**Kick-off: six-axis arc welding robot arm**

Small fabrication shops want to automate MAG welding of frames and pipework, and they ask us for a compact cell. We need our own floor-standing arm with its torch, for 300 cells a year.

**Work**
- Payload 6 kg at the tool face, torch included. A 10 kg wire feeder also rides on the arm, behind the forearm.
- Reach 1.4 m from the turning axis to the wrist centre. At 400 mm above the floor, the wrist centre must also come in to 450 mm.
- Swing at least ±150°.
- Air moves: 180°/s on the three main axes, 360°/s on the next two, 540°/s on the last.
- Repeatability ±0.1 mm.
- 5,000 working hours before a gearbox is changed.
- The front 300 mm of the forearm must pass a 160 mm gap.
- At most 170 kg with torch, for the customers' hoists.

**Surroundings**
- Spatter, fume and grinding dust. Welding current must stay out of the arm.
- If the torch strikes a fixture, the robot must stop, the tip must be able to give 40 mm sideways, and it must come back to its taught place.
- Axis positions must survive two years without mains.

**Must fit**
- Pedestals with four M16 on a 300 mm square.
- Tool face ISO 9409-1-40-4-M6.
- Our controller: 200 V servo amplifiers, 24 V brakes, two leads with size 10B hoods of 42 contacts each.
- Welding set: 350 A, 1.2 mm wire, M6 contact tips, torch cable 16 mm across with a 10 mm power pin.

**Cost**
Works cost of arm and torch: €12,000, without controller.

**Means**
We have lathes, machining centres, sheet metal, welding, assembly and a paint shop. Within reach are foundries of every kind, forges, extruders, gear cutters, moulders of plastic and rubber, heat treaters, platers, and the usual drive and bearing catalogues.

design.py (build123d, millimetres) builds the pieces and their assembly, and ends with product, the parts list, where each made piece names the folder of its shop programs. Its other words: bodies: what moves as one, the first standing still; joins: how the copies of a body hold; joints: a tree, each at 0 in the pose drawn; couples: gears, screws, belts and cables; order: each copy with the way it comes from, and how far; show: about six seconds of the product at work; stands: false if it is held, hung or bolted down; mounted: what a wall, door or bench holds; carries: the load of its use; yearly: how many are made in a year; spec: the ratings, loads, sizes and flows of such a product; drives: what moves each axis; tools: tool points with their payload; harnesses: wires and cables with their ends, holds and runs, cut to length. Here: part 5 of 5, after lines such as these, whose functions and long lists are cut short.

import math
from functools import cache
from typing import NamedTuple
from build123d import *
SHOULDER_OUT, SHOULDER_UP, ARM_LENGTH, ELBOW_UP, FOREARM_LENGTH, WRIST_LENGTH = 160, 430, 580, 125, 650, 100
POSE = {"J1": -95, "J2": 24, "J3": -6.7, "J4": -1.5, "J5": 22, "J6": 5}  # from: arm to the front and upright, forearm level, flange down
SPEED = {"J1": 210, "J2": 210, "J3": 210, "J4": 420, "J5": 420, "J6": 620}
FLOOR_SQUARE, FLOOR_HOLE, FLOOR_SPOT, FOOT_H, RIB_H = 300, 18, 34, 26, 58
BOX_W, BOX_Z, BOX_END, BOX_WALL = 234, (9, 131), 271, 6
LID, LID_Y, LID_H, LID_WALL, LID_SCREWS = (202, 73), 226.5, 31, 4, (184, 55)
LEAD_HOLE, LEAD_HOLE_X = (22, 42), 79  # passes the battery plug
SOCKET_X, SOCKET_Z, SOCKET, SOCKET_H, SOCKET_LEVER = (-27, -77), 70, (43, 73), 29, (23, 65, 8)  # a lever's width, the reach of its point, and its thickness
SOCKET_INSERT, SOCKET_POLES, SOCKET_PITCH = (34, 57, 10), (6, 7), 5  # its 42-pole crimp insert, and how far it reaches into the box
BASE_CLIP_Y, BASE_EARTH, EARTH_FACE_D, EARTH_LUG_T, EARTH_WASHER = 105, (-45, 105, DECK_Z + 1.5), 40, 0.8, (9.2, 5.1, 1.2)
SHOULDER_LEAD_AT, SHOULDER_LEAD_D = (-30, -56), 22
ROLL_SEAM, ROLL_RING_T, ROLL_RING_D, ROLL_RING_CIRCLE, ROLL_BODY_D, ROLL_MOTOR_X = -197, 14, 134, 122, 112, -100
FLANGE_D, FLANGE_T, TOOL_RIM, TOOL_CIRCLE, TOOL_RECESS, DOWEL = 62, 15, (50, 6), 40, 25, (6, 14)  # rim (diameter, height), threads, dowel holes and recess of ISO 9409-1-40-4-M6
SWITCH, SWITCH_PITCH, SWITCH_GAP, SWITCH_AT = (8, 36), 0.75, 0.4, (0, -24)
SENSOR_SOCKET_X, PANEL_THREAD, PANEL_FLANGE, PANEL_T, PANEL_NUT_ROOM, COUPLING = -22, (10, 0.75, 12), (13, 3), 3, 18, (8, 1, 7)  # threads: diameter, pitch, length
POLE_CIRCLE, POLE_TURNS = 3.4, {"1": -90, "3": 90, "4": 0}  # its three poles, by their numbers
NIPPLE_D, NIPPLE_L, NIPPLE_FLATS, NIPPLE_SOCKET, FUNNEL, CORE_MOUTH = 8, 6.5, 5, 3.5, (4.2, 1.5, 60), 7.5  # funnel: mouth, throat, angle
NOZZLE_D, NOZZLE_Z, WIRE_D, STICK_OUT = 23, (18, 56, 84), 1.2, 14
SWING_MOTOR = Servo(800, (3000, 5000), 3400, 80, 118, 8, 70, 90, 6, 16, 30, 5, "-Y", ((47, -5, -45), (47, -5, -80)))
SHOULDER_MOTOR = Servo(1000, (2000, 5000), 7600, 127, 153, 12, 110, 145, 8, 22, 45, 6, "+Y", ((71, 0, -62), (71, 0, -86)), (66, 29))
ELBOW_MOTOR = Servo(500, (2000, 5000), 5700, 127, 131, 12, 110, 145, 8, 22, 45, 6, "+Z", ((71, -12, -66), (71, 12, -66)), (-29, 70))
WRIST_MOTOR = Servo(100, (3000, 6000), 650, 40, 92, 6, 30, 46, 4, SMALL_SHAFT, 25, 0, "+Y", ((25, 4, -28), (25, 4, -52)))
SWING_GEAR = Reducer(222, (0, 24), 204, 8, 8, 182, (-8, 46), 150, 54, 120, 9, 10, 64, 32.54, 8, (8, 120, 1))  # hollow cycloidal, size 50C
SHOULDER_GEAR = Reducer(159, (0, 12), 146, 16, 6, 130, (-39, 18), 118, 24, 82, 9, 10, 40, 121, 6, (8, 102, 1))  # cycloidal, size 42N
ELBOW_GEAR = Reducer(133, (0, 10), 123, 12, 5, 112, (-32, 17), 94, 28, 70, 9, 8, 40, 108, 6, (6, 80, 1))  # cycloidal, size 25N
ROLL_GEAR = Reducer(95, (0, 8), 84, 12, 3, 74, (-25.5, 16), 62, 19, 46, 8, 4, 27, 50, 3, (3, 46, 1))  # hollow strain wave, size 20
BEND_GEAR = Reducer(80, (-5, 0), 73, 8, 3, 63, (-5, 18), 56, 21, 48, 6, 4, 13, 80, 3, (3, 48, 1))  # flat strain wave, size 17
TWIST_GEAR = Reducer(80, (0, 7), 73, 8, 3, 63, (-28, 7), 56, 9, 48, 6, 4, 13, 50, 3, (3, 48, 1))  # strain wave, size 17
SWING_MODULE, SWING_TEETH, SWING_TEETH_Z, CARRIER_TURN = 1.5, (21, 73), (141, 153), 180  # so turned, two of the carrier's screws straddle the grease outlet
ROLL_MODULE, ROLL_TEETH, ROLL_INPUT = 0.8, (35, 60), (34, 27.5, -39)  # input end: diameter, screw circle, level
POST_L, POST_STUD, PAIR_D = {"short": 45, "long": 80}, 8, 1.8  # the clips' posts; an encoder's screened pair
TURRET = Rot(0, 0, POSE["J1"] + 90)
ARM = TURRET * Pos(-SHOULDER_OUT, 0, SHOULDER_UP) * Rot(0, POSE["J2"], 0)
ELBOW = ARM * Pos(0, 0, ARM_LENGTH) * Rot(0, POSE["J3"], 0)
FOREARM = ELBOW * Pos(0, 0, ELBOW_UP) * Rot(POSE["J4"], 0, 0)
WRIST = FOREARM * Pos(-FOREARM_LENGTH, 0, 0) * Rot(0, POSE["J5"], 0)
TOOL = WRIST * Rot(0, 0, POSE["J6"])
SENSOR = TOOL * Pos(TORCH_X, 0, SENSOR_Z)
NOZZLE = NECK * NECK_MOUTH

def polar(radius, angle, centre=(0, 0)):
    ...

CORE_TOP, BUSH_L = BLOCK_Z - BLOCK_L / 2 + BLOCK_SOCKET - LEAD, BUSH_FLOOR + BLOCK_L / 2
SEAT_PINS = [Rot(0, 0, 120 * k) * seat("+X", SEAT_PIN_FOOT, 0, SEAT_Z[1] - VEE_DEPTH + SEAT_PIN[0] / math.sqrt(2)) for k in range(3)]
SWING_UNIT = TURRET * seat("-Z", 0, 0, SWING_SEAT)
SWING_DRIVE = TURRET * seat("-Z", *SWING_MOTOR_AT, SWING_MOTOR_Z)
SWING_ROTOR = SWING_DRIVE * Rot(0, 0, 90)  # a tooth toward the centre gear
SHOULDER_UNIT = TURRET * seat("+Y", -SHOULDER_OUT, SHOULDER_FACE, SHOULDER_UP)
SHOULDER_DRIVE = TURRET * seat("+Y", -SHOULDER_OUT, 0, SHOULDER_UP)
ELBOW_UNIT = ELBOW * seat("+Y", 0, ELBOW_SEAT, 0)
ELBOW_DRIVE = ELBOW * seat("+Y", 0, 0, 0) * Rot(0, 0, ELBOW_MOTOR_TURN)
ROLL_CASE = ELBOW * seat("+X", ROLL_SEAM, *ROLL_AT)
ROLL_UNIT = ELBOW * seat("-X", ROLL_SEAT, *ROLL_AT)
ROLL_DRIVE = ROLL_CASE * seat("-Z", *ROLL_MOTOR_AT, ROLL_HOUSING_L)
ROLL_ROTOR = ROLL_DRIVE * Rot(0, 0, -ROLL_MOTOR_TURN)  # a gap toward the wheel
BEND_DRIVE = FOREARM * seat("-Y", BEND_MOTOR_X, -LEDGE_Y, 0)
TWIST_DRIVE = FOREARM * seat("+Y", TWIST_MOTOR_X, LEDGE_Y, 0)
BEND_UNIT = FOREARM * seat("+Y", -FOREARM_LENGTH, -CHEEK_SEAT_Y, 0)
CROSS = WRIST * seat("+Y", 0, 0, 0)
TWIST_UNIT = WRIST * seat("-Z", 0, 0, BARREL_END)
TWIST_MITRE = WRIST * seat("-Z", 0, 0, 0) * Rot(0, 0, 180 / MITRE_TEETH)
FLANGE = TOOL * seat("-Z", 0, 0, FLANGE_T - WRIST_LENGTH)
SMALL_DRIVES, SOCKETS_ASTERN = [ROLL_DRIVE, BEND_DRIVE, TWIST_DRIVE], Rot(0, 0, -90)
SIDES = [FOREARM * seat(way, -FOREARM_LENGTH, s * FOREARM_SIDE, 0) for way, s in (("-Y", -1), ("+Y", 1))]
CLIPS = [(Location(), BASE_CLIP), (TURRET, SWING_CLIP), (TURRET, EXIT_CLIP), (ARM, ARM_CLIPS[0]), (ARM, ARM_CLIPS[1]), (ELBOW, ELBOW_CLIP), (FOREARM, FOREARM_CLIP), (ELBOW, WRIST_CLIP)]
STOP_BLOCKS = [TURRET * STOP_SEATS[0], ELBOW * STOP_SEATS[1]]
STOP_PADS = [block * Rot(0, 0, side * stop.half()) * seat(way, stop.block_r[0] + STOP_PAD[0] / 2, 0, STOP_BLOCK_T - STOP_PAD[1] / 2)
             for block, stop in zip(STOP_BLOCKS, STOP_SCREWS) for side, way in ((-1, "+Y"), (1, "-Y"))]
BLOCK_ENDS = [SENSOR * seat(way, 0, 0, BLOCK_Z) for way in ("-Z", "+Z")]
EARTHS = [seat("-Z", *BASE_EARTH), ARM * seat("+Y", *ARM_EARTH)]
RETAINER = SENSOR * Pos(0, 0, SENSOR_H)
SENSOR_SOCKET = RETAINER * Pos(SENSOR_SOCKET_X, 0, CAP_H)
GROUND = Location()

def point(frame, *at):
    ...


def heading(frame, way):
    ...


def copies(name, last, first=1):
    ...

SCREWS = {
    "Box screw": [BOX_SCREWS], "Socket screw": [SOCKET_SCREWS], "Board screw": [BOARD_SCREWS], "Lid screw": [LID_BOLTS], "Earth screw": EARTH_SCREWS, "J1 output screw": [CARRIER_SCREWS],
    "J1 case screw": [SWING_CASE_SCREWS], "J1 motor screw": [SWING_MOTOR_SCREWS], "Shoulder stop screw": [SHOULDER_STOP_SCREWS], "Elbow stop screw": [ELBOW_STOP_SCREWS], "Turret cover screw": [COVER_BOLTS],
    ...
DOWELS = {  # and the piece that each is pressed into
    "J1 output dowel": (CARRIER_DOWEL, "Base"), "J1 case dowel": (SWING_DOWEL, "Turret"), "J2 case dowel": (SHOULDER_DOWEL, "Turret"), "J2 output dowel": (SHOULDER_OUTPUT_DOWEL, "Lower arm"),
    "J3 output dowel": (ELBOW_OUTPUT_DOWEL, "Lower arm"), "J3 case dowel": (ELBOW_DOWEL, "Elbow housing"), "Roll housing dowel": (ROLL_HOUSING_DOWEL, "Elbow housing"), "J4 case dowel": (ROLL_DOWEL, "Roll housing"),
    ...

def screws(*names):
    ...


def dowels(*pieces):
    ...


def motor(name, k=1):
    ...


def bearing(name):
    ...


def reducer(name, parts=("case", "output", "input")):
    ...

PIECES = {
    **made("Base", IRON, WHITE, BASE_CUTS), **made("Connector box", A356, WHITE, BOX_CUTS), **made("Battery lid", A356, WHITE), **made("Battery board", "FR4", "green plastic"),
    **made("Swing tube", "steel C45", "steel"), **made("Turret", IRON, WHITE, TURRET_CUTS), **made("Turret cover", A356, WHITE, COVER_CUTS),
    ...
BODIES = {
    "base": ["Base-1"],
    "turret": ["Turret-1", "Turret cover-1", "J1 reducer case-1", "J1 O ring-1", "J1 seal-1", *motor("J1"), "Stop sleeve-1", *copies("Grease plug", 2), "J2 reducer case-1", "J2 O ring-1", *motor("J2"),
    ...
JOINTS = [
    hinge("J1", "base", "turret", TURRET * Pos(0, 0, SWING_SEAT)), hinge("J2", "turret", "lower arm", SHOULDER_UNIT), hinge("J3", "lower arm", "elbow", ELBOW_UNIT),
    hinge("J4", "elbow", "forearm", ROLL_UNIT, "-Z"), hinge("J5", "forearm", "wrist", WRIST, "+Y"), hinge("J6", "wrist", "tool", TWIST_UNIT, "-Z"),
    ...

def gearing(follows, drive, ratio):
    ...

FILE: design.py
# J1's motor and centre gear ride on the turret with the reducer's case, so the reducer's full ratio holds: 113.12 from motor to joint.
# The J6 motor also follows J5 one to one, through the mitre gears; the couples give only its share of J6
COUPLES = [
    gearing("J1 centre gear", "J1", SWING_GEAR.ratio),
    {"follows": "J1 rotor", "drive": "J1 centre gear", "ratio": -SWING_TEETH[1] / SWING_TEETH[0], "between": ["Swing pinion-1", "J1 reducer input-1"]},
    gearing("J2 rotor", "J2", SHOULDER_GEAR.ratio), gearing("J3 rotor", "J3", -ELBOW_GEAR.ratio), gearing("J4 wheel", "J4", ROLL_GEAR.ratio),
    {"follows": "J4 rotor", "drive": "J4 wheel", "ratio": -ROLL_TEETH[1] / ROLL_TEETH[0], "between": ["Roll pinion-1", "Roll wheel-1"]},
    gearing("J5 input", "J5", -BEND_GEAR.ratio), {"follows": "J5 rotor", "drive": "J5 input", "between": ["Pulley-1", "Driven pulley-1"], "belt": "J5 belt-1"},
    gearing("J6 input", "J6", TWIST_GEAR.ratio), {"follows": "cross shaft", "drive": "J6 input", "ratio": -1, "between": copies("Mitre gear", 2)},
    {"follows": "J6 rotor", "drive": "cross shaft", "between": ["Pulley-2", "Driven pulley-2"], "belt": "J6 belt-1"}]

# N m at the joint: the lesser of what the motor gives through the gearing and what the reducer bears.
# Motors: J1 2.55, J2 4.77, J3 2.39, J4 to J6 0.32 N m rated, and three times that at the peak; cycloidal stages pass 80%, strain wave stages 70%.
# The top speeds are for air moves, at less torque: the motors of J1 to J3 then run at 3,960, 4,235 and 3,780 rpm.
# At full reach with 6 kg and the wire feeder, J2 holds about 412: that is its reducer's rating for 6,000 hours of running, and 89% of the motor's.
TORQUE = {"J1": (230, 690), "J2": (412, 1029), "J3": (205, 612), "J4": (19, 56), "J5": (18, 43), "J6": (10.8, 32)}
DRIVES = [{"joint": joint, "by": [f"{name} motor-{k}", f"{name} rotor-{k}"], "rated": TORQUE[joint][0], "peak": TORQUE[joint][1], "speed": SPEED[joint], "brake": True, **({"with": "J5"} if joint == "J6" else {})}
          for joint, name, k in (("J1", "J1", 1), ("J2", "J2", 1), ("J3", "J3", 1), ("J4", "Wrist", 1), ("J5", "Wrist", 2), ("J6", "Wrist", 3))]


def put(what, frame=None, way="+Z", travel=40):
    """One step of the order: a copy, a list of copies, a group, or all the screws or dowels of a name."""
    if isinstance(what, str):
        what = screws(what) if what in SCREWS else copies(what, len(DOWELS[what][0].seats)) if what in DOWELS else [what]
    return {"put": what, **({"from": heading(frame, way), "travel": travel} if frame else {})}


def group(name, frame, way, travel, *steps):
    return [{"group": name, "steps": list(steps)}, put("@" + name, frame, way, travel)]


def sealed_reducer(name, unit, way, parts):
    return [put(f"{name} case dowel", unit, way), *group(f"{name} reducer", unit, way, 120, put(reducer(name, parts)), put(f"{name} O ring-1", unit, "-Z", 60))]


def buffered_stop(name, k):
    pads = [put(f"Stop pad-{n + 1}", STOP_PADS[n], "-Z", 15) for n in (2 * k, 2 * k + 1)]
    return [*group(name.lower(), STOP_BLOCKS[k], "+Z", 40, put(f"{name}-1"), *pads), put(f"{name} screw", STOP_BLOCKS[k])]


def large_drive(name, k, drive):
    return [*group(f"{name} drive", drive, "-Z", 160, put([*motor(name), f"{name} rotor-1"]), put(f"Input key-{k}", drive, "+X", 10), put(f"{name} reducer input-1", drive, travel=60),
                   put(f"Input set screw-{k}", drive, "-X", 15), put(f"Motor O ring-{k}", drive, travel=80)), put(f"{name} motor screw", drive, "-Z", 170)]


def belt_drive(k, drive):
    """The motor is plugged outside the forearm. It goes in at the slack end of its slots, takes the belt, and is drawn taut."""
    return [*group(f"wrist drive {k}", drive, "+Z", 130, put([*motor("Wrist", k + 1), f"Wrist rotor-{k + 1}"]), put(f"Motor plate-{k}", drive), put(copies("Wrist motor screw", 2 * k, 2 * k - 1), drive, "-Z", 100),
                   put(f"Pulley-{k}", drive), put(f"Set screw-{2 * k}", drive, "+X", 20)), put(f"J{k + 4} belt-1", drive), put(copies("Motor plate screw", 4 * k, 4 * k - 3), drive)]


def clip_steps():
    steps, seen = [], []
    for k, (link, clip) in enumerate(CLIPS, 1):
        for name in [f"{size.title()} post" for size, high in POST_L.items() if high == clip.post] + [f"{clip.size.title()} clip"]:
            seen.append(name)
            steps.append(put(f"{name}-{seen.count(name)}", link, clip.way, 90))
        steps.append(put(f"Clip screw-{k}", link, clip.way, 90))
    return steps


# Every screw and set screw goes in with medium thread locker, but for the earth and power screws; the connector box and its lid go on with liquid gasket.
# The power screws go in slack, and are drawn to 3 N m through the key sleeves once the neck and the cable's pin are home.
ORDER = [
    put("Base-1"), put("Swing tube-1", GROUND, "-Z", 190), put("Swing lining-1", GROUND, travel=140), put("Grease plug-7", GROUND, "+X", 20), put("Carrier O ring-1", GROUND, travel=120), put("J1 output dowel", GROUND, travel=120),
    *group("turret", TURRET, "+Z", 130,
           put("Turret-1"), put("J1 seal-1", SWING_UNIT, travel=50), *group("swing stop", SWING_UNIT, "+Z", 70, put("Stop pin-1"), put("Stop sleeve-1", SWING_UNIT)),
           *sealed_reducer("J1", SWING_UNIT, "+Z", ("case", "output", "input")), put("J1 case screw", SWING_UNIT, travel=80)),
    put("J1 output screw", GROUND, "-Z", 100),
    *group("J1 drive", TURRET, "+Z", 200, put([*motor("J1"), "J1 rotor-1"]), put("Pinion key-1", SWING_ROTOR, "+X", 10), put("Swing pinion-1", SWING_ROTOR), put("Pinion set screw-1", SWING_ROTOR, "-X", 10),
           put("Swing O ring-1", SWING_DRIVE)),
    put("J1 motor screw", TURRET, travel=140), put([*copies("Grease plug", 2), "Grease plug-4"], TURRET, travel=20),
    *sealed_reducer("J2", SHOULDER_UNIT, "+Z", ("case", "output")), put("J2 case screw", SHOULDER_UNIT), *large_drive("J2", 1, SHOULDER_DRIVE), *buffered_stop("Shoulder stop", 0),

    *group("lower arm", ARM, "+Y", 60, put("Lower arm-1"), put(copies("Hatch", 2), ARM, "-Y"), put("Hatch screw", ARM, "-Y"), put(dowels("Lower arm"), ARM, "-Y"),
           put(copies("Hub O ring", 2), ARM, "-Y"), put(copies("Grease plug", 6, 5), ARM, "+Y")),
    put(copies("J2 output washer", SHOULDER_GEAR.out_screws), ARM, "+Y", 70), put("J2 output screw", ARM, "+Y", 70),
    *group("elbow", ELBOW, "-Y", 60,
           put("Elbow housing-1"), *sealed_reducer("J3", ELBOW_UNIT, "+Z", ("case", "output")), put("J3 case screw", ELBOW_UNIT), *large_drive("J3", 2, ELBOW_DRIVE), put("Grease plug-3", ELBOW, "-Z", 20),
           *buffered_stop("Elbow stop", 1), put("Roll housing dowel", ROLL_UNIT),
           *group("roll gear", ROLL_CASE, "-Z", 200,
                  put("Roll housing-1"), put("J4 seal-1", ROLL_CASE), put(copies("Grease plug", 9, 8), ROLL_CASE), put("J4 case dowel", ROLL_UNIT),
                  *group("J4 reducer", ROLL_UNIT, "+Z", 80, put(reducer("J4")), put("J4 O ring-1", ROLL_CASE), put("Roll wheel-1", ROLL_CASE), put("Roll wheel screw", ROLL_CASE)), put("J4 case screw", ROLL_UNIT)),
           put("Roll housing screw", ROLL_UNIT),
           *group("J4 drive", ROLL_CASE, "+Z", 130, put([*motor("Wrist"), "Wrist rotor-1"]), put("Roll pinion-1", ROLL_ROTOR), put("Set screw-1", ROLL_ROTOR, "+X", 10), put("Roll O ring-1", ROLL_DRIVE)),
           put("J4 motor screw", ROLL_CASE, travel=110)),
    put(copies("J3 output washer", ELBOW_GEAR.out_screws), ARM, "+Y", 70), put("J3 output screw", ARM, "+Y", 70), put(copies("Hub cap", 2), ARM, "+Y", 60), put("Hub cap screw", ARM, "+Y"),
    *group("forearm root", FOREARM, "-X", 130, put("Forearm root-1"), put("Roll tube-1", FOREARM, "-X", 200), put("Roll lining-1", FOREARM, "-X", 200), put("Roll O ring-2", FOREARM, "+X", 120),
           put("J4 output dowel", FOREARM, "+X"), put("Forearm dowel", FOREARM, "-X")), put("J4 output screw", FOREARM, "-X", 120),
    put("Forearm-1", FOREARM, "-X"), put("Forearm screw", FOREARM, "-X", 420), put(copies("Access plug", 4), FOREARM, "-X"), put("J5 case dowel", BEND_UNIT, "-Z"),
    *group("wrist", FOREARM, "-X", 130, put("Wrist body-1"), put("J5 output dowel", CROSS, "-Z"), put("J6 case dowel", TWIST_UNIT), put(copies("Grease plug", 11, 10), WRIST, "+X")),
    put(reducer("J5"), BEND_UNIT, "-Z", 50), put(copies("Cheek screw", 8), BEND_UNIT, "-Z"), put("J5 output screw", CROSS, travel=100),
    put(bearing("Wrist"), CROSS), put("J5 seal-1", CROSS),  # through the cheek, by a sleeve on the outer ring
    *group("quill", CROSS, "+Z", 70,
           put("Quill-1"), put("J6 seal-1", CROSS, "-Z"),
           *group("mitre shaft", CROSS, "-Z", 60, put("Cross shaft-1"), put(bearing("Gear"), CROSS), put("Mitre gear-1", CROSS, "-Z"), put("Set screw-6", CROSS, "+X", 15)),
           put(bearing("Shaft"), CROSS),  # by a sleeve on the inner ring, while the shaft's gear end stands on the press
           put("Shim-1", CROSS), put("Driven pulley-2", CROSS), put("Set screw-5", CROSS, "+X", 20)),
    put(copies("Cheek screw", 16, 9), CROSS),
    *group("J6 reducer", TWIST_UNIT, "+Z", 90, put(reducer("J6")), put("J6 O ring-1", TWIST_UNIT, "-Z", 80), put("Mitre gear-2", TWIST_UNIT, "-Z"), put("Set screw-7", TWIST_MITRE, "+X", 15)), put("J6 case screw", TWIST_UNIT),
    put("J6 output dowel", FLANGE), put("Tool flange-1", FLANGE), put("J6 output screw", FLANGE), put("Driven pulley-1", BEND_UNIT, "-Z"), put("Set screw-3", BEND_UNIT, "+X", 20),
    put("Connector box-1", GROUND, "+Y"), put("Box screw", GROUND, "+Y", 110), put(copies("Board spacer", 4), GROUND), put("Battery board-1", GROUND), put("Board screw", GROUND),
    *[step for k, place in enumerate(EARTHS, 1) for step in group(f"earth screw {k}", place, "+Z", 100, put(f"Earth screw-{k}"), put(f"Earth lock washer-{k}", place, "-Z", 15))], *clip_steps(),
    put(copies("Base socket", 2), GROUND, "+Y"), put("Socket screw", GROUND, "+Y"), *belt_drive(1, BEND_DRIVE), *belt_drive(2, TWIST_DRIVE),
    put("Battery lid-1", GROUND), put("Lid screw", GROUND, travel=50),
    {"put": ["Turret cover-1"], "path": [heading(TURRET, move) for move in ((0, 0, 20), (0, 260, 0))]}, put("Turret cover screw", TURRET, "-Z", 36), put("Elbow cover-1", ELBOW, "+Y", 100), put("Elbow cover screw", ELBOW, "-Y", 30),
    *[put(what, side) for k, side in enumerate(SIDES, 1) for what in (f"Side gasket-{k}", copies("Cover shim", 4 * k, 4 * k - 3), f"Side cover-{k}", copies("Side cover screw", 4 * k, 4 * k - 3))],
    put(["Dowel-1", "Diamond pin-1"], FLANGE, travel=20), put("Torch bracket-1", FLANGE), put("Bracket screw", FLANGE),
    put(dowels("Torch bracket"), TOOL, "-X"), put("Insulating plate-1", TOOL, "-X"), put(copies("Insulating bush", 2), TOOL, "+X"),
    *group("shock sensor", TOOL, "-X", 40,
           put("Sensor housing-1"), put("Seat dowel", SENSOR, "-Z"), put("Seat ring-1", SENSOR, travel=100),
           *group("swash", SENSOR, "+Z", 130, put("Swash shaft-1"), *[put(f"Seat pin-{k}", SENSOR * place, travel=20) for k, place in enumerate(SEAT_PINS, 1)]),
           put("Sensor sleeve-1", SENSOR, travel=80), put("Sensor spring-1", SENSOR, travel=90), put("Spring retainer-1", SENSOR), put("Retainer screw", SENSOR),
           put("Sensor switch-1", SENSOR), put("Switch nut-1", SENSOR), put("Sensor cap-1", SENSOR, travel=60), put("Cap screw", SENSOR, travel=100),
           *group("lid", SENSOR, "+Z", 40, put("Sensor lid-1"), put("Sensor socket-1", SENSOR), put("Socket nut-1", SENSOR, "-Z")), put("Sensor lid screw", SENSOR),
           put("Sensor dowel", SENSOR, "+X"), put("Sensor holder-1", SENSOR, "+X"), put("Sensor screw", SENSOR, "+X", 70), put("Sensor boot-1", SENSOR, "-Z")),
    put("Holder screw", TOOL, "+X"),
    *group("torch body", SENSOR, "-Z", 40,
           put("Torch body-1"), put(dowels("Torch body"), SENSOR, "-Z"),
           *group("power block", SENSOR, "+Z", 80, put("Power block-1"), put("Power screw", SENSOR, "+X"), *[put(f"{name}-{k}", end) for k, end in enumerate(BLOCK_ENDS, 1) for name in ("Gas O ring", "Block bush")]),
           put(copies("Key sleeve", 2), SENSOR, "+X")),
    put(copies("Body screw", 2), SENSOR, "+X"),
    # Collar and holder are soldered on the straight neck, the current tube slides in straight with its insulation shrunk on, and all are bent as one, which locks them.
    *group("neck", SENSOR, "-Z", 60,
           put(["Swan neck-1", "Neck insulation-1", "Current tube-1"]), put("Neck nut-1", SENSOR, travel=100), put("Neck collar-1", SENSOR, travel=60), put("Nozzle holder-1", NOZZLE),
           put("Tip holder-1", NOZZLE), put("Contact tip-1", NOZZLE), {"put": ["Neck liner-1"], "in_place": "threaded"}, put("Liner nipple-1", SENSOR, travel=15),
           *group("insulator", NOZZLE, "+Z", 90, put(["Nozzle insulator-1", "Insulator insert-1"]), put("Nozzle sleeve-1", NOZZLE)), put("Gas diffuser-1", NOZZLE, travel=80), put("Gas nozzle-1", NOZZLE, travel=60))]

# Supply, from the controller in its own cabinet, through the two sockets on the connector box:
#   200 V three-phase from six amplifiers: J1 4.8 A, J2 7.6 A, J3 4.7 A, J4 to J6 0.9 A each (three times as much for seconds), with protective earth to the base, the lower arm and every motor;
#   24 V from six brake outputs, 0.3 to 0.8 A each; the controller's stop circuit cuts the amplifiers and lets the brakes close;
#   5 V, 0.1 A, and the serial line of each encoder, as two screened pairs; each screen's drain wire joins a frame contact of the encoder to the controller's earth.
# 3.6 V from the battery board keeps the encoders counting.
# The torch cable, which brings current, gas, and the wire in its liner, and takes the shock sensor's switch to the stop circuit, belongs to the welding set and is left off
POWER_SOCKET, SIGNAL_SOCKET = [(x, BOX_END - SOCKET_INSERT[2], SOCKET_Z) for x in SOCKET_X]
MOTORS = {"J1": ("J1 motor-1", SWING_MOTOR, SWING_DRIVE, 4.8, 0.4), "J2": ("J2 motor-1", SHOULDER_MOTOR, SHOULDER_DRIVE, 7.6, 0.8), "J3": ("J3 motor-1", ELBOW_MOTOR, ELBOW_DRIVE, 4.7, 0.8),
          **{f"J{k + 3}": (f"Wrist motor-{k}", WRIST_MOTOR, drive * SOCKETS_ASTERN, 0.9, 0.3) for k, drive in enumerate(SMALL_DRIVES, 1)}}


def contacts(at):
    """The poles of a base socket, and its earth terminal below them."""
    columns, rows = SOCKET_POLES
    poles = {str(k + 1): [at[0] + SOCKET_PITCH * (k % columns - (columns - 1) / 2), at[1], at[2] + SOCKET_PITCH * (k // columns - (rows - 1) / 2)] for k in range(columns * rows)}
    return {**poles, "PE": [at[0], at[1], at[2] - SOCKET_INSERT[1] / 2 + SOCKET_PITCH]}


ENDS = {"power": {"on": "Base socket-1", "by": "solder", "at": POWER_SOCKET, "out": [0, -1, 0], "pins": contacts(POWER_SOCKET), "amps": 10},
        "signal": {"on": "Base socket-2", "by": "solder", "at": SIGNAL_SOCKET, "out": [0, -1, 0], "pins": contacts(SIGNAL_SOCKET), "amps": 10},
        "cells": {"board": "Battery board-1", "ref": "J1"},
        "earth": {"on": "Earth screw-1", "by": "ring M5", "at": BASE_EARTH, "out": [0, 1, 0], "row": [0, 0, -1]},
        "arm earth": {"on": "Earth screw-2", "by": "ring M5", "at": point(EARTHS[1]), "out": heading(ARM, "+Z"), "row": heading(ARM, "+Y")}}
WIRES, CABLES = [["PE", "power.PE", "earth.1", "AWG16 green-yellow PTFE"], ["PE", "power.37", "arm earth.1", "AWG18 green-yellow PTFE"]], []
WRIST_ENDS, WRIST_WIRES, WRIST_CABLES = {}, [], []
for end, plug, y in (("wrist power", "Micro-Fit 2x6", 118), ("wrist signal", "Micro-Fit 2x8", 136)):  # the forearm's harness parts from the arm's under the elbow cover
    pair = {"by": plug, "at": point(ELBOW, -78, y, 172), "row": heading(ELBOW, "+Z"), "body": "elbow"}
    ENDS[end] = {**pair, "out": heading(ELBOW, "+X"), "mates": f"Wrist.{end}"}
    WRIST_ENDS[end] = {**pair, "out": heading(ELBOW, "-X"), "mates": f"Arm.{end}"}


def connect(wires, cables, joint, *routes):
    """One axis's leads. The routes, of its power, its encoder cable and its battery pair, are each (from, pins before, to, pins before)."""
    _, servo, _, amps, brake_amps = MOTORS[joint]
    power, signal, battery = routes
    thick, thin = ("AWG24", "AWG26") if servo is WRIST_MOTOR else ("AWG16" if amps > 7 else "AWG18", "AWG24")
    pins = lambda route, pin: [f"{end}.{before + pin}" for end, before in (route[:2], route[2:])]
    for pin, (net, wire, load) in enumerate([(f"{joint} U", f"{thick} red", amps), (f"{joint} V", f"{thick} white", amps), (f"{joint} W", f"{thick} black", amps), ("PE", f"{thick} green-yellow", 0),
                                             (f"{joint} brake+", f"{thin} yellow", brake_amps), (f"{joint} brake-", f"{thin} blue", brake_amps)], 1):
        wires.append([net, *pins(power, pin), f"{wire} PTFE flex 600 V", load])
    for pin, (net, colour) in enumerate([("BAT+", "orange"), ("GND", "grey")], 1):
        wires.append([net, *pins(battery, pin), f"AWG26 {colour} PTFE flex", 0.001])
    for first, cores in ((1, [("5V", "red", 0.1), ("0V", "black", 0.1), ("screen", "grey", 0)]), (4, [("SD+", "blue", 0.02), ("SD-", "white", 0.02), ("screen", "grey", 0)])):
        cables.append({"kind": "3x0.08 screened torsion robot cable, one thin-wall FEP twisted pair and a drain wire in a spiral screen", "d": PAIR_D, "from": signal[0], "to": signal[2],
                       "cores": [[f"{joint} {net}", str(signal[1] + pin), str(signal[3] + pin), colour, load] for pin, (net, colour, load) in enumerate(cores, first)]})


for k, (joint, (copy, servo, frame, *_)) in enumerate(MOTORS.items()):
    beyond = k - list(MOTORS).index("J5")
    for end, mouth, plug in zip(("motor", "encoder"), servo.mouths, ("Micro-Fit 2x3", "JST PHD 2x4") if servo is WRIST_MOTOR else ("Mini-Fit 2x3", "Micro-Fit 2x4")):
        (ENDS if beyond < 0 else WRIST_ENDS)[f"{joint} {end}"] = {"on": copy, "by": plug, "at": point(frame, *mouth), "out": heading(frame, servo.out),
                                                                 "row": heading(frame, "+Y" if servo.out == "+Z" else "+Z"), "keyed": "by the length and label of its branch"}
    stations = [(("power", 6 * k), ("signal", 6 * k), ("cells", 2 * k)), ((f"{joint} motor", 0), (f"{joint} encoder", 0), (f"{joint} encoder", 6))]
    if beyond >= 0:
        stations.insert(1, (("wrist power", 6 * beyond), ("wrist signal", 8 * beyond), ("wrist signal", 8 * beyond + 6)))
    for lists, start, end in zip(((WIRES, CABLES), (WRIST_WIRES, WRIST_CABLES)), stations, stations[1:]):
        connect(*lists, joint, *[a + b for a, b in zip(start, end)])


def clamp(copy, k):
    link, clip = CLIPS[k]
    return {"by": copy, "at": point(link * clip.eye()), "along": heading(link * clip.eye(), "+Y")}


def led(frame, *places):
    return [point(frame, *at) for at in places]


def covered(cover, *via):
    return {"via": list(via), "cover": cover}


HOLDS = {"duct": {"at": [0, 158, 40], "along": [0, -1, 0]}, "base": clamp("Large clip-1", 0), "turret": clamp("Large clip-2", 1), "exit": clamp("Middle clip-1", 2),
         "shoulder": clamp("Middle clip-2", 3), "arm": clamp("Middle clip-3", 4), "elbow": clamp("Middle clip-4", 5)}
WRIST_HOLDS = {"side box": clamp("Small clip-2", 7), "forearm": clamp("Small clip-1", 6)}
TO_SHOULDER = led(TURRET, (95, -2, 258), (135, -6, 240), (105, -14, 215), (10, -55, 235), (*SHOULDER_LEAD_AT, 285), (*SHOULDER_LEAD_AT, 335))
TO_ELBOW = led(ELBOW, (-12, 112, 155), (-30, 85, 168), (-32, 48, 150), (10, 38, 118), (55, 10, 90))
TO_ROLL = led(ELBOW, (-14, 112, 155), (-50, 85, 172), (-55, 50, 168))
# Through J1 and J4 the wires lie loose and greased in a nylon lining, so that each twists by itself. Only the stretch along the axis takes the twist, 185 in J1 and 340 in J4:
# 920 and 530 degrees a metre, of the 1,000 that the screened pairs, 1.8 across, are made for; the single wires bear 1,700 and more.
# Wherever a hand or spatter can reach it, the harness lies in a closed sleeve of silicone on glass fibre, 2.5 kV, whose ends the clips and the motors' plugs grip.
RUNS = [
    ["power", 150, "duct"], ["signal", 168, "duct"], ["earth", 70, "duct"], ["duct", 56, "base"],
    ["cells", 198, *led(GROUND, (70, LID_Y, 153), (LEAD_HOLE_X, LID_Y, 125), (40, 205, 60)), "duct"],
    ["base", 400, *led(GROUND, (0, 60, 34), (0, 18, 26), (0, -2, 50), (0, 0, 180), (-8, 0, 235), (10, -3, 268)), "turret"],
    covered("tape", "turret", 260, *led(TURRET, (95, 0, 255), (120, 50, 228), (85, 112, 215)), "J1 motor"),
    covered("tape", "turret", 230, *led(TURRET, (85, 0, 262), (108, 45, 258), (75, 110, 256)), "J1 encoder"),
    covered("sleeve", "turret", 500, *TO_SHOULDER, "J2 motor"), covered("sleeve", "turret", 510, *TO_SHOULDER, "J2 encoder"),
    covered("white sleeve", "turret", 440, *led(TURRET, (100, -3, 252), (140, 40, 220), (80, 115, 195), (0, 141, 190), (-55, 141, 195)), "exit"),
    covered("white sleeve", "exit", 355, *led(TURRET, (-80, 141, 300), (-130, 141, 390)), *led(ARM, (10, 150, 40)), "shoulder"),
    covered("white sleeve", "shoulder", 375, "arm"), ["shoulder", 90, *led(ARM, (20, 150, 130), (10, 118, 132)), "arm earth"],
    covered("white sleeve", "arm", 325, *led(ELBOW, (0, 128, 0)), "elbow"),
    covered("sleeve", "elbow", 315, *TO_ELBOW, "J3 motor"), covered("sleeve", "elbow", 330, *TO_ELBOW, "J3 encoder"),
    covered("sleeve", "elbow", 190, *TO_ROLL, "J4 motor"), covered("sleeve", "elbow", 205, *TO_ROLL, "J4 encoder"),
    covered("sleeve", "elbow", 90, "wrist power"), covered("sleeve", "elbow", 95, "wrist signal")]
WRIST_RUNS = [
    covered("sleeve", "wrist power", 115, *led(ELBOW, (-135, 95, 170)), "side box"), covered("sleeve", "wrist signal", 135, *led(ELBOW, (-140, 102, 170)), "side box"),
    covered("sleeve", "side box", 540, *led(ELBOW, (-50, 58, 162), (-10, 42, 156), (18, 22, 142), (-10, 0, ELBOW_UP), (ROLL_MOTOR_X, 0, ELBOW_UP), (-215, 0, ELBOW_UP)), "forearm"),
    *[["forearm", 165, *led(FOREARM, (-385, 0, -28), (-420, 0, -30)), f"J5 {end}"] for end in ("motor", "encoder")],
    ["forearm", 120, "J6 motor"], ["forearm", 135, "J6 encoder"]]
HARNESSES = [
    {"name": "Arm", "after": f"Clip screw-{len(CLIPS)}", "ends": ENDS, "holds": HOLDS, "runs": RUNS, "wires": WIRES, "cables": CABLES},
    {"name": "Wrist", "after": f"Clip screw-{len(CLIPS)}", "ends": WRIST_ENDS, "holds": WRIST_HOLDS, "runs": WRIST_RUNS, "wires": WRIST_WIRES, "cables": WRIST_CABLES},
    {"name": "Shock sensor", "after": "Cap screw-3", "holds": {}, "runs": [["switch", 100, "socket"]],
     "ends": {"switch": {"on": "Sensor switch-1", "by": "lead", "at": point(RETAINER, *SWITCH_AT, SWITCH[1]), "out": heading(RETAINER, "+Z"), "row": heading(RETAINER, "+Y"), "pitch": 1.6},
              "socket": {"on": "Sensor socket-1", "by": "solder", "at": point(SENSOR_SOCKET, 0, 0, -PANEL_THREAD[2]), "out": heading(RETAINER, "-Z"),
                         "pins": {pole: point(SENSOR_SOCKET, *polar(POLE_CIRCLE / 2, turn), -PANEL_THREAD[2]) for pole, turn in POLE_TURNS.items()}}},
     "wires": [["STOP A", "switch.1", "socket.1", "AWG26 brown silicone", 0.02], ["STOP B", "switch.2", "socket.4", "AWG26 blue silicone", 0.02]]}]

# A fillet weld round a 140 mm pipe on its flange, with the torch at 45 degrees: J1 to J6 at every eighth of the seam.
SEAM = [(-40, -12.6, -15.1, 0, 12.7, -180), (-34.9, -9.9, -18.3, 10, 16.4, -143.9), (-32.2, -2.7, -26.2, 16.6, 25.9, -105.5), (-33.8, 5.5, -34.2, 14.7, 37.4, -59.2), (-40, 9.3, -37.6, 0, 43.3, 0),
        (-46.2, 5.5, -34.2, -14.7, 37.4, 59.2), (-47.8, -2.7, -26.2, -16.6, 25.9, 105.5), (-45.1, -9.9, -18.3, -10, 16.4, 143.9), (-40, -12.6, -15.1, 0, 12.7, 180)]
STAND_OFF = (-40, -2.4, -18.9, 0, 6.4)


def go(angles, seconds, **more):
    return {"move": {joint: round(angle - POSE[joint], 1) for joint, angle in zip(POSE, angles)}, "seconds": seconds, **more}


SHOW = [go((*STAND_OFF, -180), 1), go(SEAM[0], 0.4), *[go(angles, 0.45, steady=True) for angles in SEAM[1:]], go((*STAND_OFF, 180), 0.4), go(POSE.values(), 1)]

product = {
    "name": "Six-axis arc welding robot, 6 kg, 1.4 m reach",
    "yearly": 300,
    "pieces": PIECES,
    "bodies": BODIES,
    # Seals and round steel dowels are sold oversize and drawn at their nominal size
    "joins": [["Swing tube-1", "Base-1", "press"], ["Roll tube-1", "Forearm root-1", "press"], ["J1 seal-1", "Turret-1", "press"], ["J4 seal-1", "Roll housing-1", "press"],
              ["Wrist bearing outer ring-1", "Wrist body-1", "press"], ["J5 seal-1", "Wrist body-1", "press"], ["J6 seal-1", "Quill-1", "press"],
              ["Swing lining-1", "Swing tube-1", "glue"], ["Roll lining-1", "Roll tube-1", "glue"], ["Stop pin-1", "Turret-1", "press"], ["Stop sleeve-1", "Stop pin-1", "glue"], ["Seat ring-1", "Sensor housing-1", "press"],
              ["Nozzle sleeve-1", "Nozzle insulator-1", "crimp"], ["Liner nipple-1", "Neck liner-1", "crimp"], ["Power block-1", "Current tube-1", "clamp"], ["Sensor boot-1", "Sensor housing-1", "snap"],
              *[[pad, f"{'Shoulder' if k < 2 else 'Elbow'} stop-1", "glue"] for k, pad in enumerate(copies("Stop pad", 4))],
              *[[plug, "Forearm-1", "press"] for plug in copies("Access plug", 4)], *[[sleeve, "Torch body-1", "glue"] for sleeve in copies("Key sleeve", 2)],
              *[[pin, "Swash shaft-1", "press"] for pin in copies("Seat pin", 3)], *[[pin, f"{piece}-1", "press"] for name, (pins, piece) in DOWELS.items() for pin in copies(name, len(pins.seats))],
              *[[f"{name} bearing inner ring-1", "Cross shaft-1", "press"] for name in ("Gear", "Shaft")],
              *[[dowel, "Tool flange-1", "press"] for dowel in ("Dowel-1", "Diamond pin-1")], ["Neck collar-1", "Swan neck-1", "solder"], ["Nozzle holder-1", "Swan neck-1", "solder"]],  # silver, by torch
    "joints": JOINTS,
    "couples": COUPLES,
    "drives": DRIVES,
    "tools": [{"on": "Tool flange-1", "at": point(TOOL, 0, 0, -WRIST_LENGTH), "payload_kg": 6}],
    "harnesses": HARNESSES,
    "order": ORDER,
    "show": SHOW,
    "carries": [{"on": ["Tool flange-1"], "newtons": 60}, {"on": ["Elbow housing-1"], "newtons": 100}],
    "stands": False,
    "mounted": ["Base-1"],
    "spec": {"grams": 148000,
             "mates": [["Tool flange-1", f"PCD {TOOL_CIRCLE}"], ["Base-1", f"holes {FLOOR_SQUARE}"]],
             "flows": [{"of": "argon", "bar": 0.5, "in": point(SENSOR, 3, 0, CORE_TOP + NIPPLE_L + 1), "out": point(NOZZLE, 5.4, 0, NOZZLE_Z[2] - 3), "bore": 2}]}}
